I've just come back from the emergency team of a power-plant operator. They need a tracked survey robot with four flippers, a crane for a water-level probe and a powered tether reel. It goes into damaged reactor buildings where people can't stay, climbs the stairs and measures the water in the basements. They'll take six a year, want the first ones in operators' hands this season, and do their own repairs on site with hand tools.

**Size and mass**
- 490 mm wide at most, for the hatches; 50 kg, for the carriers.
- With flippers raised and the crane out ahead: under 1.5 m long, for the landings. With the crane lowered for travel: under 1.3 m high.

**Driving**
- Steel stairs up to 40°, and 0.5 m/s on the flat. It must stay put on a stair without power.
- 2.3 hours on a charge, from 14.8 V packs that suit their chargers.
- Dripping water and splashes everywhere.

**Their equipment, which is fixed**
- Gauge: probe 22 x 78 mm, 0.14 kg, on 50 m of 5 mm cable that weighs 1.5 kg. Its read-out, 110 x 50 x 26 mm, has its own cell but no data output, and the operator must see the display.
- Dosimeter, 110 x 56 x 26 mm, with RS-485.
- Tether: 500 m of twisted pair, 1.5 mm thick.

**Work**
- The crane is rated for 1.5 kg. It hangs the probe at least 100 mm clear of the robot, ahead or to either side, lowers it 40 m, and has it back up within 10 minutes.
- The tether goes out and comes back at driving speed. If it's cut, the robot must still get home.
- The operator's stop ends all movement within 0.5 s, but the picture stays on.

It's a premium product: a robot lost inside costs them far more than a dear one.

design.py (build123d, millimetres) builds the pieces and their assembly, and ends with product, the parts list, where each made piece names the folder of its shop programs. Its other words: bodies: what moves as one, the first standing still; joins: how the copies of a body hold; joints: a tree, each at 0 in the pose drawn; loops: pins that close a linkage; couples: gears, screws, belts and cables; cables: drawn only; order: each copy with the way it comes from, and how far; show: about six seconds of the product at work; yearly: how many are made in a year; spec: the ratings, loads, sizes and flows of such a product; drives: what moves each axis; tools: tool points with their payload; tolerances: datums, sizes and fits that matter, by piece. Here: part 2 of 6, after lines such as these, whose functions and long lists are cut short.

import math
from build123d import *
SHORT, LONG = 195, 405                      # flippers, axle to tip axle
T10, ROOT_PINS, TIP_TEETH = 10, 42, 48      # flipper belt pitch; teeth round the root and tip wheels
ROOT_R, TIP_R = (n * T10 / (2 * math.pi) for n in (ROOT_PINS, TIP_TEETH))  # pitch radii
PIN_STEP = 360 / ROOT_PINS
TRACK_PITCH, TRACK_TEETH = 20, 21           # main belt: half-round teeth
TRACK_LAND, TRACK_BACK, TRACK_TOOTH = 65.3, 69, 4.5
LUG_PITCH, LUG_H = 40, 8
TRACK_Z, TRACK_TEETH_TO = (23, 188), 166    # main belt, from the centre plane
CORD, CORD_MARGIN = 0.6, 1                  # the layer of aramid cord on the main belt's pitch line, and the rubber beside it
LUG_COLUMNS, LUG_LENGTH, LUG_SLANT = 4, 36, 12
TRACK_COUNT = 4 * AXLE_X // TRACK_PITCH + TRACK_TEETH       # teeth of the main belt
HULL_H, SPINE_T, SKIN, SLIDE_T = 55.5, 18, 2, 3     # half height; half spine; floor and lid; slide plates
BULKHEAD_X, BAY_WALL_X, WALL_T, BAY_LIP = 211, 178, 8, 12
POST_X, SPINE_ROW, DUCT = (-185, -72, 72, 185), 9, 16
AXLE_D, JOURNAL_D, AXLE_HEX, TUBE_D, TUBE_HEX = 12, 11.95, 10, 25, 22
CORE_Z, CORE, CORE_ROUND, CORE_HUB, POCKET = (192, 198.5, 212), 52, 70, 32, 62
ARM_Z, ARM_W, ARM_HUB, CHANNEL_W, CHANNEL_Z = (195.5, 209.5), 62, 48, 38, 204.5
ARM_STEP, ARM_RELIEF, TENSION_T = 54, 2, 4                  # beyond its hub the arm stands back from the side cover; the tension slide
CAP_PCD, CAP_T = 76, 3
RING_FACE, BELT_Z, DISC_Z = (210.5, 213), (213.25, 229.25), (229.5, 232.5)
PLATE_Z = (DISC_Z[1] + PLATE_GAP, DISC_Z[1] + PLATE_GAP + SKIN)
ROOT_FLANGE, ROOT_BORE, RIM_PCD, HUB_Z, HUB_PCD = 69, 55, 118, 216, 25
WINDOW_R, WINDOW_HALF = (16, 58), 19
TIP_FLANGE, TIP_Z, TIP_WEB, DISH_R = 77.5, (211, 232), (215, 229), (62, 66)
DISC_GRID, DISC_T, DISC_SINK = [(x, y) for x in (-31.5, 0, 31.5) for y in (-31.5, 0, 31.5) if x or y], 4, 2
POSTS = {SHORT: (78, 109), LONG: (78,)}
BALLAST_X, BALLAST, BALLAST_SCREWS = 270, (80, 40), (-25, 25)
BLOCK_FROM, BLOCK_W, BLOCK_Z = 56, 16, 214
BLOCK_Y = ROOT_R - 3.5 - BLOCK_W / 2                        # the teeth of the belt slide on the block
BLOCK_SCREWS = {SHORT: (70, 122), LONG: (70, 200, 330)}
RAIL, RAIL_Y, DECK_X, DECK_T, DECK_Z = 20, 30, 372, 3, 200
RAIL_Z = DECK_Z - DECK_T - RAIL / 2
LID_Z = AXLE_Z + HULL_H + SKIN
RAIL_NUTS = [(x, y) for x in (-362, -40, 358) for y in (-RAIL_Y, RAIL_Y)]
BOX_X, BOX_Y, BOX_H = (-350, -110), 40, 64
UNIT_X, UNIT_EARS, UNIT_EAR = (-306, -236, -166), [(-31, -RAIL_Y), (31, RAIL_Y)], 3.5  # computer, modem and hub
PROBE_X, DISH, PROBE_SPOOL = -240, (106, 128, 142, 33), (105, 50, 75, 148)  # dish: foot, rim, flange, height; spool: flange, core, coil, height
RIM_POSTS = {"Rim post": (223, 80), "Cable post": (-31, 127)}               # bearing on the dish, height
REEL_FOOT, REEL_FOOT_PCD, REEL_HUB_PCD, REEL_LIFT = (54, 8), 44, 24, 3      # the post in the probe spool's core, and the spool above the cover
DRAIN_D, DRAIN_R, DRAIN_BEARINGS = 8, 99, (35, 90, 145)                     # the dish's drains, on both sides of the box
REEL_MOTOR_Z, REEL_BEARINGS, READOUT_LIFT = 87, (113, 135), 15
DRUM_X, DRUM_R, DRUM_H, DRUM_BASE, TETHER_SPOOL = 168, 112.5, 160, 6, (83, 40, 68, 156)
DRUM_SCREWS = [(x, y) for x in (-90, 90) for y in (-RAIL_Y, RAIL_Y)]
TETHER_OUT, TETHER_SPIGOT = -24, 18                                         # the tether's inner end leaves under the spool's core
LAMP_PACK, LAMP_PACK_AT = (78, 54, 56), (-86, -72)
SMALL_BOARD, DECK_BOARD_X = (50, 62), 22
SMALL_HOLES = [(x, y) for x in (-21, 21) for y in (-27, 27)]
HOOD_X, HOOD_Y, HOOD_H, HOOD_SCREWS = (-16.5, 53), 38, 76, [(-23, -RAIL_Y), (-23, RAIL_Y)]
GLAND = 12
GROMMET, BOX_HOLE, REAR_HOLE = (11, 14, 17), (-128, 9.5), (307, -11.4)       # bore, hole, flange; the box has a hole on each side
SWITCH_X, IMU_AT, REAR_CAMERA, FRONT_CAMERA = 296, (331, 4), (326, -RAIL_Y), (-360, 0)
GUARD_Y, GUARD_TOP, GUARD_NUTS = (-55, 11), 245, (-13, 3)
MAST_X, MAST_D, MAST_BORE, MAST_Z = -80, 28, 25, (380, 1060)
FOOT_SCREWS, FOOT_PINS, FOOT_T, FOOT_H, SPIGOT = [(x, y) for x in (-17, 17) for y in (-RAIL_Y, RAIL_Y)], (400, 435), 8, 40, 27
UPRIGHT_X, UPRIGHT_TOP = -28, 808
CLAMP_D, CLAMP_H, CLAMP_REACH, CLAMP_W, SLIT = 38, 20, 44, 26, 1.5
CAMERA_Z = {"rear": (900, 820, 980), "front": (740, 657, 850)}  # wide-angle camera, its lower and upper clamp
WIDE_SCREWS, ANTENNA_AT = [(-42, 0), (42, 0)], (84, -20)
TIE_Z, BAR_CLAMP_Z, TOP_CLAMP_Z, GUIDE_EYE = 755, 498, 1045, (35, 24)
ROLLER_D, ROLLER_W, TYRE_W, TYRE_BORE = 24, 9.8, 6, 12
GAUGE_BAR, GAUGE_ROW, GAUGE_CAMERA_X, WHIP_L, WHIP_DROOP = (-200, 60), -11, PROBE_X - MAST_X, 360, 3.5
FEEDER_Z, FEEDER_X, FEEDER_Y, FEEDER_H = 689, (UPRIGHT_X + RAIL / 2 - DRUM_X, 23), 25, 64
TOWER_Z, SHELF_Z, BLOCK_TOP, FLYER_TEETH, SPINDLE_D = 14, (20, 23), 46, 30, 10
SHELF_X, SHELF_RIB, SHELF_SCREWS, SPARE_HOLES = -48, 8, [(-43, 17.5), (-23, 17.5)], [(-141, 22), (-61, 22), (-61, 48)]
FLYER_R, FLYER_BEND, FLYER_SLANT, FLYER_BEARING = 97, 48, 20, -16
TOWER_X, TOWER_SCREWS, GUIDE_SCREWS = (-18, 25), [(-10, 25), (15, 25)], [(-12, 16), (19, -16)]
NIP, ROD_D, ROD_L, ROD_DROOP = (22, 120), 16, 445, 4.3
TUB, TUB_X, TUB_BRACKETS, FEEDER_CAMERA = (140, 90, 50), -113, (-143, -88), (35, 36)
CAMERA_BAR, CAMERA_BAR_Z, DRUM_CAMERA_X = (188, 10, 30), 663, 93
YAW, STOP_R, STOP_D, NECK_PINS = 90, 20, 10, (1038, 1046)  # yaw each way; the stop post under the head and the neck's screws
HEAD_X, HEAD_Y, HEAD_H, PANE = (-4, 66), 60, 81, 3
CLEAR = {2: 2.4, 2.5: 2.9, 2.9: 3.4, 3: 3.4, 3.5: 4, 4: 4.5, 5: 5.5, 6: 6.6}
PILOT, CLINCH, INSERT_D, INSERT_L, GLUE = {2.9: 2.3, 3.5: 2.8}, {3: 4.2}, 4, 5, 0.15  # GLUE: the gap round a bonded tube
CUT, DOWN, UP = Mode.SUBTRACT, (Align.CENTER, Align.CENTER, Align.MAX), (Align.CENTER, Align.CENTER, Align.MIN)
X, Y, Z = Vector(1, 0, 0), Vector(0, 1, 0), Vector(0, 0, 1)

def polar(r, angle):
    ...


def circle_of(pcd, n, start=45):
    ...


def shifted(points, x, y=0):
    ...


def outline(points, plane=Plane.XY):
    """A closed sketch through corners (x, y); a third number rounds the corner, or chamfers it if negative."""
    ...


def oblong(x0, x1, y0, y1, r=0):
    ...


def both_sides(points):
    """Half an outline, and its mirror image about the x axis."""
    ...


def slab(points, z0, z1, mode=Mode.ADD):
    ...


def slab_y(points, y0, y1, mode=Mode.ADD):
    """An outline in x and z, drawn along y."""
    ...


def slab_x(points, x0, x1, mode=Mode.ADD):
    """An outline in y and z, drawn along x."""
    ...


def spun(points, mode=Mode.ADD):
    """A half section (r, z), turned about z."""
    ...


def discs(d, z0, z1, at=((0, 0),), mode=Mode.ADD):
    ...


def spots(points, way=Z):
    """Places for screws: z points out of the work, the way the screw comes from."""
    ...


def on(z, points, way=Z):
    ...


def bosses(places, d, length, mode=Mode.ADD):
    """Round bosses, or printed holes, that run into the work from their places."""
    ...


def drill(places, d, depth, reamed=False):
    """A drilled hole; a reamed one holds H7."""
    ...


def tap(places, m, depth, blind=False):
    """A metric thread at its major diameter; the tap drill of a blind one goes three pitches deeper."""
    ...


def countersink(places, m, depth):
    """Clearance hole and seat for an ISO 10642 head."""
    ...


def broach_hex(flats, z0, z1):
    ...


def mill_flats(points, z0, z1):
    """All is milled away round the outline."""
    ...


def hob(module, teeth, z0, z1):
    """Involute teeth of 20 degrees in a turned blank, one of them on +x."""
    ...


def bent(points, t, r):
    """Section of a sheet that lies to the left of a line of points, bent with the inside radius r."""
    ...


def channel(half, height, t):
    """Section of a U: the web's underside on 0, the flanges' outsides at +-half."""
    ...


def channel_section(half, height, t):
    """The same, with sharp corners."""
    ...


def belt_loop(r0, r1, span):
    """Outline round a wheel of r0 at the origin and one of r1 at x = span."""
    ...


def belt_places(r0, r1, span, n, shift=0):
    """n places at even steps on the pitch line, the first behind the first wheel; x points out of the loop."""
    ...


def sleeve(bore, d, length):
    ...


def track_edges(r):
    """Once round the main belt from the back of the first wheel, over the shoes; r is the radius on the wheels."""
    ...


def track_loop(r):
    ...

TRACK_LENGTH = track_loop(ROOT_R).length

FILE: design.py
def track_places(n, shift=0):
    """n places at even steps on the main belt's pitch line; x points out of the loop."""
    edges, places = track_edges(ROOT_R), []
    for k in range(n):
        s, i = ((k + shift) * TRACK_LENGTH / n + (TRACK_LENGTH - TRACK_COUNT * TRACK_PITCH) / 4) % TRACK_LENGTH, 0
        while s > edges[i].length:
            s, i = s - edges[i].length, i + 1
        places.append(Plane(origin=edges[i] @ (s / edges[i].length), x_dir=Z.cross(edges[i] % (s / edges[i].length)), z_dir=Z).location)
    return places


def make_main_cord():
    outside, inside = (track_loop(r) for r in (ROOT_R + CORD / 2, ROOT_R - CORD / 2))
    with BuildPart() as cord:
        extrude(Pos(0, 0, TRACK_Z[0]) * Face(outside, [inside]), TRACK_Z[1] - TRACK_Z[0] - CORD_MARGIN, dir=Z)
    return cord.part


def main_belt_outside():
    """The belt's back with its four staggered columns of slanted lugs, filled in."""
    width, rows, back = (TRACK_Z[1] - TRACK_Z[0]) / LUG_COLUMNS, TRACK_COUNT * TRACK_PITCH // LUG_PITCH, TRACK_BACK - ROOT_R
    lug = Solid.extrude(outline([(back - 1.2, -6.3, 0), (back + LUG_H, -4), (back + LUG_H, 4), (back - 1.2, 6.3)], Plane.XY.offset(-LUG_LENGTH / 2)), Z * LUG_LENGTH)
    with BuildPart() as belt:
        extrude(Pos(0, 0, TRACK_Z[0]) * Face(track_loop(TRACK_BACK)), TRACK_Z[1] - TRACK_Z[0], dir=Z)
        with Locations(*[Pos(0, 0, TRACK_Z[0] + (k + 0.5) * width) * at * Rot(LUG_SLANT * (-1) ** k, 0, 0) for k in range(LUG_COLUMNS) for at in track_places(rows, 0.25 + k % 2 / 2)]):
            add(lug)
    return belt.part


def main_belt_inside():
    """The room inside the belt; the teeth leave a smooth margin for the outer wheels and the rollers."""
    with BuildPart() as room:
        extrude(Pos(0, 0, TRACK_Z[0]) * Face(track_loop(TRACK_LAND)), TRACK_Z[1] - TRACK_Z[0], dir=Z)
        with Locations(*[Pos(0, 0, TRACK_Z[0]) * at * Pos(TRACK_LAND - ROOT_R, 0) for at in track_places(TRACK_COUNT)]):
            Cylinder(TRACK_TOOTH, TRACK_TEETH_TO - TRACK_Z[0], align=UP, mode=CUT)
    return room.part


def make_main_belt():
    outside, inside, cord = main_belt_outside(), main_belt_inside(), make_main_cord()
    with BuildPart() as belt:
        add(outside)
        add([inside, cord], mode=CUT)
    return belt.part


def belt_teeth(span):
    return round(belt_loop(ROOT_R, TIP_R, span).length / T10)


def make_flipper_belt(span):  # tooth form T10, DIN 7721, with a cleat behind every fourth tooth
    with BuildPart() as belt:
        with BuildSketch(Plane.XY.offset(BELT_Z[0])):
            add(Face(belt_loop(ROOT_R + 2, TIP_R + 2, span), [belt_loop(ROOT_R - 1, TIP_R - 1, span)]))
            with Locations(*belt_places(ROOT_R, TIP_R, span, belt_teeth(span) * T10 // LUG_PITCH, 0.25)):
                Polygon((1.2, -6.5), (2 + LUG_H, -4), (2 + LUG_H, 4), (1.2, 6.5), align=None)
            with Locations(*belt_places(ROOT_R, TIP_R, span, belt_teeth(span))):
                Polygon((-3.5, -1.75), (-0.5, -2.83), (-0.5, 2.83), (-3.5, 1.75), align=None)
        extrude(amount=BELT_Z[1] - BELT_Z[0], dir=Z)
    return belt.part


# ================================================================ flippers
def make_absorber_core():  # its corners reach past the pocket's flats, so it can't spin without its pads
    z0, floor, z1 = CORE_Z
    with BuildPart() as core:
        spun([(TUBE_HEX / 2 - 0.1, z0, -0.3), (CORE_HUB / 2 - 0.04, z0, -1.2), (CORE_HUB / 2 - 0.04, floor + 0.05), (CORE_ROUND / 2, floor + 0.05), (CORE_ROUND / 2, ARM_Z[1] - 0.05),
              (CORE_HUB / 2 - 0.04, ARM_Z[1] - 0.05), (CORE_HUB / 2 - 0.04, z1, -0.4), (TUBE_HEX / 2 - 0.1, z1, -0.3)])
        mill_flats(oblong(-CORE / 2, CORE / 2, -CORE / 2, CORE / 2), floor - 0.2, z1)
        broach_hex(TUBE_HEX, z0, z1)
    return core.part


def make_absorber_pad():  # urethane of 60 Shore D, bearing 7 MPa at the rated torque; its slanted end fills the corner, and the next pad butts on it
    near, far, end = CORE / 2 - 0.02, POCKET / 2 + 0.02, CORE / 2 - 0.05
    with BuildPart() as pad:
        slab([(near, -end), (far, -end), (far, end - 0.04), (near, end - 0.04 + far - near)], 0, 10)
    return pad.part


def make_absorber_cap():
    with BuildPart() as cap:
        discs(2 * ARM_HUB - 4, 0, CAP_T)
        discs(CORE_HUB + 0.3, 0, CAP_T, mode=CUT)
        drill(on(CAP_T, circle_of(CAP_PCD, 4, 0)), CLEAR[3], CAP_T)
    return cap.part


def clamp_screws(span):
    """Screws that clamp the tension slide to the arm, along the flipper."""
    return [*POSTS[span], *(BALLAST_X + x for x in BALLAST_SCREWS if span == LONG)]


def flipper_arm(span):
    z0, z1 = ARM_Z
    with BuildPart() as arm:
        with BuildSketch(Plane.XY.offset(z0)) as plan:
            Circle(ARM_HUB)
            add(outline(both_sides([(span - 4, ARM_W / 2, 2), (0, ARM_W / 2)])[::-1]))
            fillet(plan.vertices().filter_by_position(Axis.X, 10, ARM_HUB), 12)
        extrude(amount=z1 - z0, dir=Z)
        slab(oblong(ARM_STEP, span, -ARM_HUB, ARM_HUB), z0, z0 + ARM_RELIEF, CUT)
        slab(oblong(ARM_STEP, span + 20, -CHANNEL_W / 2, CHANNEL_W / 2, 6), z0, CHANNEL_Z, CUT)
        slab(oblong(span - 14, span + 20, -8, 8, 8), z0, z1, CUT)
        for x in clamp_screws(span):
            slab(oblong(x - 7, x + 7, -2.75, 2.75, 2.75), z0, z1, CUT)  # the belt is tensioned along these slots
        slab(oblong(-POCKET / 2, POCKET / 2, -POCKET / 2, POCKET / 2, 4.5), CORE_Z[1], z1, CUT)
        discs(CORE_HUB, z0, z1, mode=CUT)
        tap(on(z1, circle_of(CAP_PCD, 4, 0)), 3, 8.5, blind=True)
        drill(on(z1, [(span - x, s * (ARM_W + CHANNEL_W) / 4) for x in (15, 45, 75) for s in (-1, 1)]), 3, z1 - z0 - ARM_RELIEF)
    return arm.part


def make_short_arm():
    return flipper_arm(SHORT)


def make_long_arm():
    return flipper_arm(LONG)


def tension_slide(span):
    with BuildPart() as slide:
        slab(oblong(58, span + 12, -CHANNEL_W / 2 + 0.2, CHANNEL_W / 2 - 0.2, 4), 0, TENSION_T)
        drill(on(TENSION_T, [(x, 0) for x in (*clamp_screws(span), span)]), CLEAR[5], TENSION_T)
    return slide.part


def make_short_slide():
    return tension_slide(SHORT)


def make_long_slide():
    return tension_slide(LONG)


def belt_run(span, side):
    """The frame of a slide block: x along one run of the belt."""
    return Rot(0, 0, side * math.degrees(math.asin((TIP_R - ROOT_R) / span))) * Pos(0, side * BLOCK_Y)


def flipper_plate(span):
    shoulder = 72 if span == SHORT else 71
    with BuildPart() as plate:
        slab(both_sides([(span + 29, 0, 14), (span - 20, shoulder, 5), (17, 66, 5), (-19.5, 0, 14)]), 0, SKIN)
        slab(oblong(-12, 11, -7.6, 7.6, 7.6), 0, SKIN, CUT)  # the plate moves with the tension slide, 4.5 out and 3 back
        slab(oblong(21, 32, -3, 3, 3), 0, SKIN, CUT)
        drill(on(SKIN, [(span, 0)]), CLEAR[5], SKIN)
        drill(on(SKIN, [(x, 0) for x in clamp_screws(span)]), CLEAR[3], SKIN)
        drill([belt_run(span, side) * Pos(x, 0, SKIN) for side in (-1, 1) for x in BLOCK_SCREWS[span]], CLEAR[3], SKIN)
    return plate.part


def make_short_plate():
    return flipper_plate(SHORT)


def make_long_plate():
    return flipper_plate(LONG)


def slide_block(span):
    with BuildPart() as block:
        slab(oblong(BLOCK_FROM, span - 59, -BLOCK_W / 2, BLOCK_W / 2, 4), BLOCK_Z, PLATE_Z[0])
        tap(on(PLATE_Z[0], [(x, 0) for x in BLOCK_SCREWS[span]]), 3, 10, blind=True)
        drill(on(BLOCK_Z, [(x, 0) for x in BLOCK_SCREWS[span]], -Z), 5, 6)
        drill(on(PLATE_Z[0], [(x, 0) for a, b in zip(BLOCK_SCREWS[span], BLOCK_SCREWS[span][1:]) for x in range(a + 13, b - 12, 13)]), 10, 16)  # to save weight
    return block.part


def make_short_block():
    return slide_block(SHORT)


def make_long_block():
    return slide_block(LONG)


def make_plate_post():
    with BuildPart() as post:
        spun([(0, ARM_Z[1]), (6, ARM_Z[1], -0.3), (6, PLATE_Z[0], -0.3), (0, PLATE_Z[0])])
        tap(on(ARM_Z[1], [(0, 0)], -Z), 5, 12.5, blind=True)
        tap(on(PLATE_Z[0], [(0, 0)]), 3, 7.5, blind=True)
    return post.part


def make_counterweight():
    with BuildPart() as weight:
        slab(oblong(-BALLAST[0] / 2, BALLAST[0] / 2, -BALLAST[1] / 2, BALLAST[1] / 2), ARM_Z[1], PLATE_Z[0])
        tap(on(ARM_Z[1], [(x, 0) for x in BALLAST_SCREWS], -Z), 5, 12.5, blind=True)
        tap(on(PLATE_Z[0], [(x, 0) for x in BALLAST_SCREWS]), 3, 7.5, blind=True)
    return weight.part


def make_tip_axle():
    with BuildPart() as axle:
        spun([(0, CHANNEL_Z), (6.8, CHANNEL_Z, -0.3), (6.8, TIP_WEB[0]), (5, TIP_WEB[0]), (5, PLATE_Z[0], -0.5), (0, PLATE_Z[0])])
        tap(on(CHANNEL_Z, [(0, 0)], -Z), 5, 9.5, blind=True)
        tap(on(PLATE_Z[0], [(0, 0)]), 5, 11.5, blind=True)
    return axle.part


def make_tip_spacer():
    return sleeve(10.1, 13.5, PLATE_Z[0] - TIP_WEB[1] - 0.1)


def tip_wheel_body():
    (z0, z1), (w0, w1), drum = TIP_Z, TIP_WEB, TIP_R - 3.5
    spun([(9.5, w0 + 6), (10.97, w0 + 6), (10.97, w0, -0.4), (DISH_R[0], w0), (DISH_R[1], z0), (TIP_FLANGE, z0, -0.6), (TIP_FLANGE, RING_FACE[1]), (drum, RING_FACE[1]),
          (drum, DISC_Z[0]), (TIP_FLANGE, DISC_Z[0]), (TIP_FLANGE, z1, -0.6), (DISH_R[1], z1), (DISH_R[0], w1), (10.97, w1, -0.4), (10.97, w1 - 6), (9.5, w1 - 6)])  # seats of two bearings 6900


def make_front_tip_wheel():
    with BuildPart() as wheel:
        tip_wheel_body()
    return wheel.part


def make_rear_tip_wheel():
    with BuildPart() as wheel:
        tip_wheel_body()
        drill(on(TIP_WEB[1], DISC_GRID), CLEAR[4], TIP_WEB[1] - TIP_WEB[0])
        drill(on(TIP_WEB[1], DISC_GRID), 8, DISC_SINK)  # the screws' heads stay inside the wheel's rim
    return wheel.part


def make_wheel_disc():
    with BuildPart() as disc:
        discs(2 * DISH_R[0] - 1, 0, DISC_T)
        discs(28, 0, DISC_T, mode=CUT)
        tap(on(DISC_T, DISC_GRID), 4, DISC_T)
    return disc.part


DISC_SCREWS, RING_SCREWS = circle_of(RIM_PCD, 4), circle_of(RIM_PCD, 4, 0)  # they hold the root's two flanges to its toothed rim


def make_root_disc():
    t = DISC_Z[1] - DISC_Z[0]
    with BuildPart() as disc:
        discs(2 * ROOT_FLANGE, 0, t)
        discs(16.2, 0, t, mode=CUT)
        for a in range(0, 360, 90):
            slab([(*polar(WINDOW_R[0], a), 1), (*polar(WINDOW_R[1], a - WINDOW_HALF), 1.5), (*polar(WINDOW_R[1], a + WINDOW_HALF), 1.5)], 0, t, CUT)
        countersink(on(t, circle_of(HUB_PCD, 4) + DISC_SCREWS), 3, t)
    return disc.part


def make_root_ring():
    t = RING_FACE[1] - RING_FACE[0]
    with BuildPart() as ring:
        discs(2 * ROOT_FLANGE, 0, t)
        discs(2 * ARM_HUB + 6, 0, t, mode=CUT)
        countersink(on(0, RING_SCREWS, -Z), 3, t)
    return ring.part


def make_root_rim():  # gaps for T10 teeth, hobbed right through; z = 0 on the root ring
    width = DISC_Z[0] - RING_FACE[1]
    gap = Solid.extrude(outline([(ROOT_R - 3.8, -2.1), (ROOT_R, -3.5), (ROOT_R, 3.5), (ROOT_R - 3.8, 2.1)]), Z * width)
    with BuildPart() as rim:
        discs(2 * (ROOT_R - 1), 0, width)
        discs(2 * ROOT_BORE, 0, width, mode=CUT)
        with PolarLocations(0, ROOT_PINS, 0.75 * PIN_STEP):
            add(gap, mode=CUT)
        tap(on(width, DISC_SCREWS), 3, 8.5, blind=True)
        tap(on(0, RING_SCREWS, -Z), 3, 9, blind=True)
    return rim.part


def make_root_hub():
    with BuildPart() as hub:
        spun([(AXLE_HEX / 2 - 0.1, HUB_Z, -0.3), (16, HUB_Z, -0.5), (16, DISC_Z[0]), (8, DISC_Z[0]), (8, DISC_Z[1], -0.4), (AXLE_HEX / 2 - 0.1, DISC_Z[1], -0.3)])
        broach_hex(AXLE_HEX, HUB_Z, DISC_Z[1])
        tap(on(DISC_Z[0], circle_of(HUB_PCD, 4)), 3, 8.5, blind=True)
    return hub.part


CAP_TOP = PLATE_Z[1] + 2


def make_end_cap():
    with BuildPart() as cap:
        spun([(0, DISC_Z[1]), (7.2, DISC_Z[1]), (7.2, PLATE_Z[1] + 0.5), (11, PLATE_Z[1] + 0.5), (11, CAP_TOP, -0.5), (0, CAP_TOP)])
        countersink(on(CAP_TOP, [(0, 0)]), 5, CAP_TOP - DISC_Z[1])
    return cap.part


# ================================================================ deck
SLOT = [(10, 3.1), (8.2, 3.1), (8.2, 5.5), (6.4, 5.5), (3.9, 3)]  # half a slot of a 20 x 20 profile, slot 6


def rail_section():
    quarter = [(x, -y) for x, y in SLOT] + SLOT[::-1] + [(10, 8.8), (8.8, 10)]
    return [(x * c - y * s, x * s + y * c) for c, s in ((1, 0), (0, 1), (-1, 0), (0, -1)) for x, y in quarter]


def profile(length):
    slab(rail_section(), 0, length)
    discs(4.2, 0, length, mode=CUT)


def make_deck_rail():
    with BuildPart() as rail:
        profile(2 * DECK_X)
    return rail.part


def make_cross_rail():
    with BuildPart() as rail:
        profile(2 * RAIL_Y - RAIL)
    return rail.part


def make_upright():
    with BuildPart() as rail:
        profile(UPRIGHT_TOP - DECK_Z)
        tap(on(0, [(0, 0)], -Z), 5, 15)
    return rail.part


POST_H, POST_EAR, POST_FOOT = RAIL_Z - RAIL / 2 - LID_Z, 7, 10


def make_deck_post():
    with BuildPart() as post:
        slab_x([(-16, 0), (16, 0), (16, POST_H - POST_EAR, 5.5), (40, POST_H - POST_EAR, 1), (40, POST_H), (-40, POST_H), (-40, POST_H - POST_EAR, 1), (-16, POST_H - POST_EAR, 5.5)], -10, 10)
        drill(on(POST_H, [(0, s * SPINE_ROW) for s in (-1, 1)]), 10, POST_H - POST_FOOT - 6)
        drill(on(POST_FOOT + 6, [(0, s * SPINE_ROW) for s in (-1, 1)]), CLEAR[5], POST_FOOT + 6)
        countersink(on(POST_H - POST_EAR, [(0, s * RAIL_Y) for s in (-1, 1)], -Z), 4, POST_EAR)  # flush, over the running lugs
    return post.part


def make_cable_duct():  # the putty that seals it round the leads isn't drawn
    h = DECK_Z - DECK_T - LID_Z
    with BuildPart() as duct:
        slab(oblong(-14, 14, -14, 14, 3), 0, h)
        slab(oblong(-DUCT / 2 - 2.7, DUCT / 2 + 2.7, -DUCT / 2 - 2.7, DUCT / 2 + 2.7, 1.5), -SKIN + 0.2, 0)  # sits in the lids' notches
        slab(oblong(-DUCT / 2 - 2.2, DUCT / 2 + 2.2, -DUCT / 2 - 2.2, DUCT / 2 + 2.2, 2.5), h, h + DECK_T + 1)   # lines the deck's opening
        slab(oblong(-DUCT / 2 - 0.5, DUCT / 2 + 0.5, -DUCT / 2 - 0.5, DUCT / 2 + 0.5, 1), -SKIN, h + DECK_T + 1, CUT)
        slab_x(oblong(-7, 7, h - 18, h - 3, 3), -15, 15, CUT)  # leads turn off between the rails
    return duct.part


BOX_ENDS = (BOX_X[0] + WALL_T / 2, BOX_X[1] - WALL_T / 2)
END_SCREWS = [(x, s * 12) for x in BOX_ENDS for s in (-1, 1)]
UNIT_SCREWS = [(x + u, v) for x in UNIT_X for u, v in UNIT_EARS]
DECK_STANDOFFS = [(DECK_BOARD_X + x, y) for x, y in SMALL_HOLES]
PACK_SCREWS = [(s * (LAMP_PACK[0] / 2 + 9), 0) for s in (-1, 1)]
IMU_SCREWS = [(s * 18, 0) for s in (-1, 1)]
DECK_GROMMETS = [(MAST_X - 4, 0), *both_sides([BOX_HOLE]), REAR_HOLE, (DRUM_X + TETHER_OUT, 0)]
CROSS_NUT = (DECK_X - RAIL / 2, 0)


RAIL_BOLTS = shifted(FOOT_SCREWS, MAST_X) + shifted(DRUM_SCREWS, DRUM_X)  # mast and drum are bolted through to the rails


def make_deck_plate():
    w, (px, py) = RAIL_Y + RAIL / 2, LAMP_PACK_AT
    shelf = py - LAMP_PACK[1] / 2 - 3
    with BuildPart() as plate:
        slab([(-DECK_X, -w, 2), (px - 55, -w, 4), (px - 55, shelf, 6), (px + 55, shelf, 6), (px + 55, -w, 4), (DECK_X, -w, 2), (DECK_X, w, 2), (-DECK_X, w, 2)], 0, DECK_T)
        slab(oblong(-DUCT / 2 - 3, DUCT / 2 + 3, -DUCT / 2 - 3, DUCT / 2 + 3, 3), 0, DECK_T, CUT)          # cable way from the hull
        drill(on(DECK_T, DECK_GROMMETS), GROMMET[1], DECK_T)                                               # leads of mast, box, rear end and drum
        drill(on(DECK_T, [(x, s * SPINE_ROW) for x in POST_X for s in (-1, 1)]), 9.5, DECK_T)              # the driver's way to the posts
        drill(on(DECK_T, [*RAIL_NUTS, *RAIL_BOLTS, CROSS_NUT, *END_SCREWS]), CLEAR[4], DECK_T)
        drill(on(DECK_T, [REAR_CAMERA, FRONT_CAMERA]), CLEAR[3], DECK_T)
        drill(on(DECK_T, [(UPRIGHT_X, 0)]), CLEAR[5], DECK_T)
        drill(on(DECK_T, [(SWITCH_X, 0)]), 6.2, DECK_T)
        drill(on(DECK_T, DECK_STANDOFFS), CLINCH[3], DECK_T, reamed=True)
        tap(on(DECK_T, UNIT_SCREWS + HOOD_SCREWS + shifted(PACK_SCREWS, *LAMP_PACK_AT) + shifted(IMU_SCREWS, *IMU_AT)), 3, DECK_T)
    return plate.part


def make_rear_guard():  # the rear camera looks through it; x runs along the cross rail, y up from the rails' middle
    with BuildPart() as guard:
        slab([(GUARD_Y[0], -8, 2), (GUARD_Y[1], -8, 2), (GUARD_Y[1], GUARD_TOP - RAIL_Z, 28), (GUARD_Y[0], GUARD_TOP - RAIL_Z, 28)], 0, PANE)
        drill(on(PANE, [(y, 0) for y in GUARD_NUTS]), CLEAR[4], PANE)
    return guard.part


def make_deck_hood():  # bedded in sealant over the deck's board and the duct; the leads leave low at the side, in putty
    (x0, x1), wall = HOOD_X, 2
    with BuildPart() as hood:
        slab(oblong(x0, x1, -HOOD_Y, HOOD_Y, 3), 0, HOOD_H)
        for x, y in HOOD_SCREWS:
            slab(oblong(x - 5, x0 + 1, y - 5, y + 5, 1), 0, UNIT_EAR)
        slab(oblong(x0 + wall, x1 - wall, wall - HOOD_Y, HOOD_Y - wall, 1), 0, HOOD_H - wall, CUT)
        slab_y([(-12, -1), (4, -1), (4, 32, 5), (-12, 32, 5)], -HOOD_Y - 1, wall + 1 - HOOD_Y, CUT)
        bosses(on(UNIT_EAR, HOOD_SCREWS), CLEAR[3], UNIT_EAR, CUT)
    return hood.part


def make_pack_holder():
    half, w, h = LAMP_PACK[0] / 2 + 0.3, LAMP_PACK[1] / 2 + 0.3, LAMP_PACK[2] + 0.3
    with BuildPart() as holder:
        slab_y([(-half - 2.5, 0), (half + 2.5, 0), (half + 2.5, h + 2.5, 4), (-half - 2.5, h + 2.5, 4)], -w - 2, w + 2)
        slab(oblong(-half - 13, half + 13, -8, 8, 4), 0, 3)
        slab(oblong(-half, half, -w, w, 1), 0, h, CUT)
        slab_y(oblong(-half + 6, half - 6, 7, h - 7, 5), -w - 3, w + 3, CUT)
        slab(oblong(-14, 14, -22, 8, 4), h, h + 3, CUT)  # for the plug
        bosses(on(3, PACK_SCREWS), CLEAR[3], 3, CUT)
    return holder.part


def box_side_screws(x, y):
    return [s for side in (-1, 1) for s in spots([(u, side * y, BOX_H / 2) for u in x], Y * side)]


def make_box_end():
    w, h = BOX_Y - SKIN, BOX_H - SKIN
    with BuildPart() as end:
        slab_x([(-w, 0), (w, 0), (w, h, 3), (-w, h, 3)], -WALL_T / 2, WALL_T / 2)
        slab_x(oblong(11 - w, w - 11, 13, h - 4, 7), -WALL_T / 2, WALL_T / 2 - 2, CUT)  # on the inside
        tap(on(0, [(0, y) for _, y in END_SCREWS[:2]], -Z), 4, 8.5, blind=True)
        tap(box_side_screws([0], w), 3, 7.5, blind=True)
    return end.part


REEL_FOOT_SCREWS, REEL_HUB_SCREWS = circle_of(REEL_FOOT_PCD, 4), circle_of(REEL_HUB_PCD, 4)


def make_equipment_cover():  # the web lies on z = 0, upside down
    with BuildPart() as cover:
        slab_x(channel(BOX_Y, BOX_H, SKIN), *(x - PROBE_X for x in BOX_X))
        drill(on(SKIN, [(0, 0)]), GLAND + 0.2, SKIN)  # for the gland of the reel motor's lead
        drill(on(SKIN, REEL_FOOT_SCREWS), CLINCH[3], SKIN, reamed=True)
        drill(box_side_screws([x - PROBE_X for x in BOX_ENDS], BOX_Y), CLEAR[3], SKIN)
    return cover.part


# ---------------------------------------------------------------- probe reel: spool and read-out turn on a post; its motor keeps the cable just taut and winds up what the feed hauls in
DISH_T, DISH_BEND, DISH_HOLE = 1.5, 4, 20
RIM_R, POST_EYE = DISH[2] - 6, RIM_POSTS["Cable post"][1] - 28
PROBE_LEAD, REEL_TOP, REEL_SET = 66, REEL_LIFT + PROBE_SPOOL[3], REEL_MOTOR_Z + 14
PROBE_LIP = 14
SMALL_MOTOR_SCREWS = [(0, s * 7.5) for s in (-1, 1)]


def make_dish():  # bedded in sealant on the equipment cover, as the reel post's foot is on it
    foot, rim, flange, h = DISH
    with BuildPart() as dish:
        spun(bent([(DISH_HOLE / 2, 0), (foot, 0), (rim, h - DISH_T), (flange, h - DISH_T)], DISH_T, DISH_BEND))
        drill(on(h, [polar(RIM_R, a) for a, _ in RIM_POSTS.values()]), CLEAR[4], DISH_T)
        drill(on(DISH_T, REEL_FOOT_SCREWS), CLEAR[3], DISH_T)
        drill(on(DISH_T, [polar(DRAIN_R, s * a) for a in DRAIN_BEARINGS for s in (-1, 1)]), DRAIN_D, DISH_T)
    return dish.part


def make_rim_post():  # x points away from the spool
    h = RIM_POSTS["Rim post"][1]
    with BuildPart() as post:
        slab_y([(-18, 0, 1), (7, 0, 1), (7, h, 1), (-8, h, 1), (-8, 36, 6), (-18, 18, 3)], -4, 4)
        drill(spots([(-7, -4, 13)], -Y), 8, 8)
        tap(on(0, [(0, 0)], -Z), 4, 10, blind=True)
    return post.part


def make_cable_post():
    with BuildPart() as post:
        slab_x(oblong(-10, 10, 0, RIM_POSTS["Cable post"][1], 1), -4, 4)
        slab_x(oblong(-5.5, 5.5, 16, POST_EYE - 10, 4.5), -4, 4, CUT)
        drill(spots([(4, 0, POST_EYE)], X), 10, 8)  # eye for the probe cable
        tap(on(0, [(0, 0)], -Z), 4, 10, blind=True)
    return post.part


def make_reel_post():  # its foot steadies the spool's lower end
    foot, top, seat = DISH_T + REEL_FOOT[1], REEL_BEARINGS[1] + 6, 24.02 / 2
    with BuildPart() as post:
        spun([(11.25, DISH_T), (REEL_FOOT[0] / 2, DISH_T, -0.5), (REEL_FOOT[0] / 2, foot, -1), (15, foot), (15, top, -0.5), (seat, top, -0.5), (seat, REEL_BEARINGS[0]),  # sliding seat of two bearings 6901
              (11.25, REEL_BEARINGS[0]), (11.25, REEL_MOTOR_Z + 3), (4.55, REEL_MOTOR_Z + 3), (4.55, REEL_MOTOR_Z), (11.25, REEL_MOTOR_Z)])
        drill(on(foot, REEL_FOOT_SCREWS), CLEAR[3], REEL_FOOT[1])
        drill(on(REEL_MOTOR_Z + 3, SMALL_MOTOR_SCREWS), CLEAR[2], 3)
        drill(spots([(15, 0, REEL_SET)], X), 5, 4.5)  # the key's way to the set screw
    return post.part


def make_reel_shaft():
    shoulder, face = REEL_BEARINGS[1] + 6, REEL_TOP - 3
    with BuildPart() as shaft:
        spun([(0, REEL_MOTOR_Z + 8), (6, REEL_MOTOR_Z + 8, -0.5), (6, shoulder), (7.7, shoulder), (7.7, shoulder + 1), (16, shoulder + 1, -0.3), (16, face, -0.3), (7, face), (7, face + 2.5, -0.5), (0, face + 2.5)])
        drill(on(REEL_MOTOR_Z + 8, [(0, 0)], -Z), 4.02, 13, reamed=True)
        tap(spots([(6, 0, REEL_SET)], X), 3, 5)
        tap(on(face, REEL_HUB_SCREWS), 3, face - shoulder - 1)
    return shaft.part


def make_reel_spacer():
    return sleeve(12.1, 15.4, REEL_BEARINGS[1] - REEL_BEARINGS[0] - 6)


def spool(flange, core, h, foot, lip, holes):
    """Hollow core between two flanges, with a hole in its floor and one in its top."""
    spun([(holes[0] / 2, 0), (foot, 0), (foot, 3), (core, 3, 1), (core, h - 3, 1), (flange - 3, h - 3), (flange - 3, h - lip), (flange, h - lip, 2), (flange, h, 2.5),
          (holes[1] / 2, h), (holes[1] / 2, h - 3), (core - 2.5, h - 3, 3), (core - 2.5, 4, 3), (holes[0] / 2, 4)])


def make_probe_spool():
    flange, core, _, h = PROBE_SPOOL
    with BuildPart() as reel:
        spool(flange, core, h, 95, PROBE_LIP, (REEL_FOOT[0] + 0.6, 14.3))
        spun([(core - 1, h - PROBE_LIP), (flange - 1, h - PROBE_LIP), (flange - 1, h - PROBE_LIP + 1.5), (core - 1, h - PROBE_LIP + 1.5)])  # a smooth cheek, flush with the rounded rim
        discs(8, h - PROBE_LIP, h - PROBE_LIP + 1.5, circle_of(2 * core + 14, 6), CUT)  # the powder's way out
        bosses(on(h, REEL_HUB_SCREWS), CLEAR[3], 3, CUT)
        discs(7, h - PROBE_LIP, h, [(PROBE_LEAD, 0)], CUT)  # the cable's inner end comes up here
    return reel.part


READOUT_SIDE = [s for side in (-1, 1) for s in spots([(0, side * 27, READOUT_LIFT + 5)], Y * side)]


def make_readout_bracket():
    with BuildPart() as bracket:
        slab_x(channel(27, READOUT_LIFT + 10, SKIN), -27, 27)
        drill(on(SKIN, REEL_HUB_SCREWS), CLEAR[3], SKIN)
        drill(READOUT_SIDE, CLEAR[3], SKIN)
    return bracket.part


# ---------------------------------------------------------------- tether reel: the spool stands, the flyer circles it
def shell_screws(r):
    return [s for a in (45, 135, 225, 315) for s in spots([(*polar(r, a), DRUM_BASE / 2)], Vector(*polar(1, a)))]


def make_drum_base():
    with BuildPart() as base:
        discs(2 * (DRUM_R - 1.25), 0, DRUM_BASE)
        discs(56, 0, DRUM_BASE, circle_of(128, 6, 30), CUT)
        drill(on(DRUM_BASE, DRUM_SCREWS), CLEAR[4], DRUM_BASE)
        drill(on(DRUM_BASE, [(TETHER_OUT, 0)]), TETHER_SPIGOT, DRUM_BASE)
        tap(on(DRUM_BASE, [(0, 0)]), 6, DRUM_BASE)
        tap(shell_screws(DRUM_R - 1.25), 3, 7, blind=True)
    return base.part


def make_drum_shell():
    with BuildPart() as shell:
        spun(oblong(DRUM_R - 1, DRUM_R, 0, DRUM_H))
        drill(shell_screws(DRUM_R), CLEAR[3], 1.2)
    return shell.part


def make_tether_spool():
    flange, core, _, h = TETHER_SPOOL
    with BuildPart() as reel:
        spool(flange, core, h, flange, 7, (CLEAR[6], 20))
        discs(TETHER_SPIGOT - 0.4, -4, 0, [(TETHER_OUT, 0)])  # keys the spool to the drum's base
        discs(GROMMET[0], -4, 4, [(TETHER_OUT, 0)], CUT)      # the tether's inner end comes through the core's wall and goes down here
        bosses(spots([(-core - 1, 0, 10)], -X), 5, 5, CUT)
        spun(oblong(46, 48, h - 0.8, h), CUT)
    return reel.part


ROOT_SCREWS, FEEDER_INLET = (14, 50), FEEDER_X[0] + 30
ROOT_SIDE, ROOT_DOWELS = ([(FEEDER_X[0] + 8, z) for z in heights] for heights in ((20, 44), (8, 56)))  # the dowels keep the spindle on the drum's axis


def feeder_sides(points, y=FEEDER_Y):
    return [s for side in (-1, 1) for s in spots([(x, side * y, z) for x, z in points], Y * side)]


BRACKET_SIDE = [(x, FEEDER_H - 11) for x in TUB_BRACKETS]


def make_feeder_channel():
    with BuildPart() as body:
        slab_x(channel_section(FEEDER_Y, FEEDER_H, SKIN), *FEEDER_X)
        drill(on(SKIN, [(0, 0), (FEEDER_INLET, 0)]), GROMMET[1], SKIN)  # spindle, leads
        drill(feeder_sides(ROOT_SIDE + TOWER_SCREWS + SHELF_SCREWS + SPARE_HOLES), CLEAR[3], SKIN)
        drill(feeder_sides(BRACKET_SIDE), CLINCH[3], SKIN, reamed=True)
        drill(feeder_sides(ROOT_DOWELS), 3.02, SKIN, reamed=True)
    return body.part

def make_feeder_root():
    w, x0 = FEEDER_Y - SKIN, FEEDER_X[0]
    with BuildPart() as root:
        slab_x([(-w, SKIN, 3), (w, SKIN, 3), (w, FEEDER_H), (-w, FEEDER_H)], x0, x0 + 15)
        drill(spots([(x0 + 15, 0, z) for z in ROOT_SCREWS], X), CLEAR[4], 15)
        tap(feeder_sides(ROOT_SIDE, w), 3, 7.5, blind=True)
        drill(feeder_sides(ROOT_DOWELS, w), 2.98, 8, reamed=True)
    return root.part


FLYER_MOTOR_X = -FLYER_TEETH  # module 1, two equal gears


def make_spindle_block():
    w, shelf = FEEDER_Y - SKIN, SHELF_Z[1] - SHELF_Z[0]
    with BuildPart() as block:
        slab(oblong(SHELF_X, TOWER_X[1], -w, w, 1), TOWER_Z, SHELF_Z[1])
        slab(oblong(SHELF_X - 10, TOWER_X[0], SHELF_RIB - w, w - SHELF_RIB, 6.5), TOWER_Z, SHELF_Z[0], CUT)
        slab(oblong(*TOWER_X, -w, w, 1), TOWER_Z, BLOCK_TOP)
        with Locations(*on(BLOCK_TOP, [(0, 0)]), *on(TOWER_Z, [(0, 0)], -Z)):
            CounterSinkHole(9.49, 9.9, 5, 90)  # seats of two bearings 6800
        discs(17, 0, BLOCK_TOP, mode=CUT)
        drill(on(SHELF_Z[0], [(FLYER_MOTOR_X, 0)], -Z), 9.1, shelf)
        drill(on(SHELF_Z[0], shifted(SMALL_MOTOR_SCREWS, FLYER_MOTOR_X), -Z), CLEAR[2], shelf)
        tap(feeder_sides(TOWER_SCREWS, w), 3, 7.5, blind=True)
        tap(feeder_sides(SHELF_SCREWS, w), 3, SHELF_RIB + 2)  # right through the ribs, and clear of the pocket's corners
        tap(on(BLOCK_TOP, GUIDE_SCREWS), 3, 7.5, blind=True)
    return block.part


def make_spindle():
    r = SPINDLE_D / 2
    with BuildPart() as spindle:
        spun([(3.4, -20, -0.5), (r, -20, -0.5), (r, BLOCK_TOP), (6.3, BLOCK_TOP), (6.3, BLOCK_TOP + 3, -0.5), (3.4, BLOCK_TOP + 3, -1)])
    return spindle.part


FLYER_HUB, FLYER_SET = 9, 6


def flyer_gear(bore):
    tip, top = FLYER_TEETH / 2 + 1, TOWER_Z
    with BuildPart() as gear:
        spun([(bore / 2 + 0.02, 3, -0.3), (FLYER_HUB, 3, -0.3), (FLYER_HUB, 9), (tip, 9), (tip, top - 0.5), (6.3, top - 0.5), (6.3, top), (bore / 2 + 0.02, top, -0.3)])
        hob(1, FLYER_TEETH, 9, top - 0.5)
        tap(spots([(FLYER_HUB, 0, FLYER_SET)], X), 3, FLYER_HUB - bore / 2 + 1)
    return gear.part


def make_spindle_gear():
    return flyer_gear(SPINDLE_D)


def make_rewind_gear():
    return flyer_gear(4)


SLEEVE_SET, FLYER_TOP = -14, -28


def make_flyer_sleeve():
    with BuildPart() as coupling:
        spun([(6 + GLUE, -52, -0.4), (10, -52, -2), (10, -7, -0.8), (5.02, -7, -0.4), (5.02, FLYER_TOP), (6 + GLUE, FLYER_TOP)])
        tap(spots([(-10, 0, SLEEVE_SET)], -X), 3, 5.5)
    return coupling.part


def flyer_path():
    """Corners of the flyer's centre line in x and z."""
    knee = -62
    elbow = knee - FLYER_R / math.tan(math.radians(FLYER_SLANT))
    return [(0, FLYER_TOP), (0, knee), (FLYER_R, elbow), (FLYER_R, round(elbow) - 36)]


def make_flyer_tube():
    with BuildPart() as tube:
        with BuildLine(Plane.XZ):
            FilletPolyline(*flyer_path(), radius=FLYER_BEND)
        with BuildSketch(Plane.XY.offset(FLYER_TOP)):
            Circle(6)
            Circle(5, mode=CUT)
        sweep()
    return tube.part


def make_flyer_eye():  # z = 0 at the tube's end
    with BuildPart() as eye:
        spun([(4, -30, -2), (8, -30, -1), (8, 26, -1), (6 + GLUE, 26), (6 + GLUE, 0), (4, 0)])
    return eye.part


CHEEK = (5, 10)
FEED_ROLLER, PINCH_ROLLER = ((NIP[0], NIP[1] + s * (ROLLER_D / 2 - 0.1)) for s in (-1, 1))
ROD_FRAME = Pos(40, 0, NIP[1]) * Rot(0, 90 + ROD_DROOP, 0)


def pivot_seats(places):
    """Bosses and holes for the inserts of shoulder screws."""
    bosses(places, 9, 7.5)
    bosses(places, INSERT_D, 9, CUT)


def roller_seats(driven, idle):
    """A cheek's holes for a feed motor behind it and for the insert of the idle roller."""
    screws = spots([(driven[0] + dx, CHEEK[0], driven[1] + dz) for dz, dx in SMALL_MOTOR_SCREWS], -Y)
    bosses(spots([(driven[0], CHEEK[0], driven[1])], -Y), 9.2, 5, CUT)
    bosses(screws, CLEAR[2], 5, CUT)
    bosses(screws, 4.2, 2.2, CUT)
    pivot_seats(spots([(idle[0], CHEEK[0], idle[1])], -Y))


def make_guide_head():
    w, top = FEEDER_Y - SKIN - 0.2, BLOCK_TOP + 40
    with BuildPart() as head:
        slab(oblong(*TOWER_X, -w, w, 2), BLOCK_TOP, top)
        discs(24, BLOCK_TOP, top - 3, mode=CUT)
        slab(oblong(-4, 13, -4, 4, 4), BLOCK_TOP, top, CUT)  # the tether's way up
        slab_y([(0, top - 2), (44, top - 2, 6), (44, NIP[1] + 30, 9), (0, NIP[1] + 30, 9)], *CHEEK)
        slab_y([(20, top - 18), (48, top - 12, 6), (56, NIP[1] + 4), (36, NIP[1] + 4), (36, top), (20, top)], CHEEK[0], 20)  # brace behind the cheek
        slab_y([(21, BLOCK_TOP), (27, BLOCK_TOP), (27, 29, 3), (42, 29, 3), (42, 50, 4), (26, top - 16), (21, top - 16)], w - 3.5, w)  # ear for the camera
        bosses(spots([(FEEDER_CAMERA[0], w, FEEDER_CAMERA[1])], Y), CLEAR[3], 3.5, CUT)
        with Locations(ROD_FRAME):
            Cylinder(11, 38, align=UP)
            Cylinder(3, 38, align=UP, mode=CUT)
        bosses([ROD_FRAME * Pos(0, 0, 38)], ROD_D + 2 * GLUE, 30, CUT)
        roller_seats(FEED_ROLLER, PINCH_ROLLER)
        bosses(on(top, GUIDE_SCREWS), CLEAR[3], 40, CUT)
        bosses(on(top, GUIDE_SCREWS), 6.5, 26, CUT)
    return head.part


def roller(groove, depth, driven, vee=0):
    r, mid, bore = ROLLER_D / 2, ROLLER_W / 2, 2.01 if driven else 2.05
    mouth = groove / 2 + depth * math.tan(math.radians(vee / 2))
    hub = [(7, ROLLER_W), (7, ROLLER_W + 5.2, -0.4), (bore, ROLLER_W + 5.2)] if driven else [(bore, ROLLER_W)]
    with BuildPart() as wheel:
        spun([(bore, 0), (r, 0, -0.4), (r, mid - mouth), (r - depth, mid - groove / 2), (r - depth, mid + groove / 2), (r, mid + mouth), (r, ROLLER_W, -0.4), *hub])
        if driven:
            tap(spots([(7, 0, ROLLER_W + 2.6)], X), 3, 14)
    return wheel.part


def make_tether_feed_roller():
    return roller(2, 0.6, True)


def make_pinch_hub():
    r, side = TYRE_BORE / 2, (ROLLER_W - TYRE_W) / 2
    with BuildPart() as hub:
        spun([(2.05, 0), (r + 1, 0, -0.4), (r + 1, side), (r, side), (r, ROLLER_W - side), (r + 1, ROLLER_W - side), (r + 1, ROLLER_W, -0.8), (2.05, ROLLER_W)])
    return hub.part


def make_pinch_tyre():  # stretched on its hub; the cable sinks a good millimetre into it
    with BuildPart() as tyre:
        discs(ROLLER_D, 0, TYRE_W)
        discs(TYRE_BORE - 0.8, 0, TYRE_W, mode=CUT)
    return tyre.part


def make_probe_feed_roller():  # the cable wedges in its groove
    return roller(3.2, 3.9, True, vee=30)


def make_probe_roller():
    return roller(5.5, 1.8, False)


def plain_tube(d, wall, length):
    discs(d, 0, length)
    discs(d - 2 * wall, 0, length, mode=CUT)


def make_guide_rod():
    with BuildPart() as rod:
        plain_tube(ROD_D, 1, ROD_L)
    return rod.part


def make_guide_flare():  # z = 0 at the rod's end
    with BuildPart() as flare:
        spun([(4, -15), (ROD_D / 2 - 1 - GLUE, -15, -0.5), (ROD_D / 2 - 1 - GLUE, 0), (9, 0), (9, 9), (21, 22), (21, 24), (18, 24), (4, 9)])
    return flare.part


def make_tub_bracket():  # x along the channel, y outward from its side, z = 0 at its rim
    with BuildPart() as bracket:
        slab_x(bent([(SKIN, -17), (SKIN, 0), (17, 0)], SKIN, SKIN), -11, 11)
        drill(spots([(0, SKIN, BRACKET_SIDE[0][1] - FEEDER_H)], Y), CLEAR[3], SKIN)
        drill(on(SKIN, [(0, 10)]), CLINCH[3], SKIN, reamed=True)
    return bracket.part


BAR_SCREWS = [(RAIL / 2, s * 9) for s in (-1, 1)]


def make_camera_bar():
    length, w, h = CAMERA_BAR
    with BuildPart() as bar:
        slab_x(oblong(-w / 2, w / 2, -h / 2, h / 2), 0, length)
        slab_x(oblong(-w / 2 + 1.5, w / 2 - 1.5, -h / 2 + 1.5, h / 2 - 1.5), 0, length, CUT)
        drill(spots([(x, w / 2, z) for x, z in BAR_SCREWS], Y), CLEAR[4], 1.5)
        drill(spots([(x, -w / 2, z) for x, z in BAR_SCREWS], -Y), 8, 1.5)  # the heads pass through
        drill(on(h / 2, [(DRUM_CAMERA_X, 0)]), CLEAR[3], h)
    return bar.part


# ================================================================ mast
def make_mast_foot():
    with BuildPart() as foot:
        slab(oblong(-25, 25, -RAIL_Y - RAIL / 2, RAIL_Y + RAIL / 2, 6), 0, FOOT_T)
        discs(36, 0, FOOT_H)
        with Locations((0, 0, FOOT_H)):
            CounterSinkHole(SPIGOT / 2 - 0.03, SPIGOT / 2 + 0.3, FOOT_H, 90)
        drill(on(FOOT_T, FOOT_SCREWS), CLEAR[4], FOOT_T)
    return foot.part


STUB_Z = 4


def mast_pins(r, z0, heights=FOOT_PINS):
    return spots([(0, r, z - z0) for z in heights], Y)


def make_mast_stub():
    shoulder, r = MAST_Z[0] - DECK_Z - STUB_Z, MAST_BORE / 2 - 0.17
    with BuildPart() as stub:
        spun([(9, 0), (SPIGOT / 2, 0, -0.8), (SPIGOT / 2, FOOT_H - STUB_Z), (MAST_D / 2, FOOT_H - STUB_Z), (MAST_D / 2, shoulder), (r, shoulder), (r, shoulder + 70, -1), (9, shoulder + 70)])
        tap(mast_pins(r, DECK_Z + STUB_Z), 4, r - 8)
    return stub.part


def make_mast():
    with BuildPart() as mast:
        plain_tube(MAST_D, (MAST_D - MAST_BORE) / 2, MAST_Z[1] - MAST_Z[0])
        drill(mast_pins(MAST_D / 2, MAST_Z[0]), CLEAR[4], 2)
        drill(mast_pins(MAST_D / 2, MAST_Z[0], NECK_PINS), 2.7, 2)
    return mast.part


PINCH_X = 24


def split_collar(h, reach):
    """A collar with an arm toward +x; a screw across the slit in the arm draws it shut."""
    discs(CLAMP_D, -h / 2, h / 2)
    slab(oblong(0, reach, -CLAMP_W / 2, CLAMP_W / 2, 2), -h / 2, h / 2)


def mast_bore(h):
    r, lead_in = MAST_D / 2 + 0.025, 0.8
    spun([(0, -h / 2), (r + lead_in, -h / 2), (r, lead_in - h / 2), (r, h / 2 - lead_in), (r + lead_in, h / 2), (0, h / 2)], CUT)


def slit_collar(h, reach, side):
    mast_bore(h)
    slab(oblong(0, reach, -SLIT / 2, SLIT / 2), -h / 2, h / 2, CUT)
    screw = spots([(PINCH_X, side * CLAMP_W / 2, 0)], Y * side)
    bosses(screw, PILOT[3.5], CLAMP_W, CUT)
    bosses(screw, CLEAR[3.5], CLAMP_W / 2, CUT)


PLATE_PAIR = (-7, 7)


def plate_clamp():
    split_collar(CLAMP_H, CLAMP_REACH)
    slit_collar(CLAMP_H, CLAMP_REACH, 1)
    bosses(spots([(CLAMP_REACH, y, 0) for y in PLATE_PAIR], X), PILOT[2.9], 12, CUT)


def make_camera_clamp():
    with BuildPart() as clamp:
        plate_clamp()
    return clamp.part


def make_guide_clamp():  # a camera clamp with an eye for the probe cable
    (x, y), half = GUIDE_EYE, CLAMP_H / 2
    with BuildPart() as clamp:
        plate_clamp()
        slab([(x - 7, CLAMP_W / 2), (x + 7, CLAMP_W / 2), (x + 7, y + 7, 7), (x - 7, y + 7, 7)], -half, half)
        add(Pos(x, y) * Solid.revolve(outline([(0, -half), (5.5, -half), (3.75, 4 - half, 6), (3.75, half - 4, 6), (5.5, half), (0, half)], Plane.XZ), 360, Axis.Z), mode=CUT)
    return clamp.part


UPRIGHT_AT = UPRIGHT_X - MAST_X
TIE_SCREW = spots([(UPRIGHT_AT, RAIL / 2 + 5, 14)], Y)


def make_tie_clamp():
    with BuildPart() as clamp:
        split_collar(50, UPRIGHT_AT - RAIL / 2)
        slab(oblong(PINCH_X + 6, UPRIGHT_AT + 8, RAIL / 2, RAIL / 2 + 5, 1), -25, 25)
        slit_collar(50, UPRIGHT_AT - RAIL / 2, -1)
        bosses(TIE_SCREW, CLEAR[4], 5, CUT)
    return clamp.part


BAR_FACE = -CLAMP_D / 2
GAUGE_SCREWS = spots([(x, BAR_FACE - 3, GAUGE_ROW) for x in (UPRIGHT_AT, 35)], -Y)
WHIP_FRAME = Pos(46, -25, 8) * Rot(0, -90 - WHIP_DROOP, 0)


def make_bar_clamp():
    with BuildPart() as clamp:
        split_collar(36, UPRIGHT_AT - RAIL / 2)
        slab(oblong(PINCH_X + 4, UPRIGHT_AT + 9, BAR_FACE, -RAIL / 2, 1), -18, 18)
        slab(oblong(PINCH_X + 4, 50, -30, BAR_FACE + 2, 1), 1, 14)
        slit_collar(36, UPRIGHT_AT - RAIL / 2, 1)
        bosses(GAUGE_SCREWS[:1], CLEAR[4], 12, CUT)
        bosses(GAUGE_SCREWS[1:], PILOT[2.9], 15, CUT)
        bosses([WHIP_FRAME * Pos(0, 0, 20)], 4 + 2 * GLUE, 20, CUT)
    return clamp.part


def make_gauge_bar():
    with BuildPart() as bar:
        slab(oblong(*GAUGE_BAR, -6, 6, 2), 0, 3)
        drill(on(3, [(UPRIGHT_AT, 0)]), CLEAR[4], 3)
        drill(on(3, [(GAUGE_SCREWS[1].position.X, 0), (GAUGE_CAMERA_X, 0)]), CLEAR[3], 3)
    return bar.part


def plate_screws(end):
    middle, *clamps = CAMERA_Z[end]
    return [(y, z - middle) for z in clamps for y in PLATE_PAIR]


def camera_plate(end):
    middle, low, high = CAMERA_Z[end]
    with BuildSketch() as plate:
        RegularPolygon(72 if end == "rear" else 58, 8, major_radius=False, rotation=22.5)
        add(outline(oblong(-16, 16, low - middle - 8, high - middle + 8, 6)))
        if end == "rear":
            add(outline(oblong(60, ANTENNA_AT[0] + 8, ANTENNA_AT[1] - 8, ANTENNA_AT[1] + 8, 6)))
        Circle(8, mode=CUT)
    extrude(plate.sketch, 3, dir=Z)
    drill(on(3, plate_screws(end)), CLEAR[3], 3)
    drill(on(3, WIDE_SCREWS), CLEAR[4], 3)


def make_rear_camera_plate():
    with BuildPart() as plate:
        camera_plate("rear")
        drill(on(3, [ANTENNA_AT]), CLEAR[5], 3)
    return plate.part


def make_front_camera_plate():
    with BuildPart() as plate:
        camera_plate("front")
    return plate.part


EYE_WALL, LAMP_WALL, FRONT_LAMP, ROLLER_FACE = (19, 24), (-34, -29), (14, -35), -20
HOME_X, HOME_SCREWS = 19.5, [(0, -8), (0, 8)]  # the yaw's home switch, on the clamp's top
TOP_PINCH, NECK_SCREWS = spots([(-25, 8, 3)], Y), mast_pins(CLAMP_D / 2 + 0.5, TOP_CLAMP_Z, NECK_PINS)
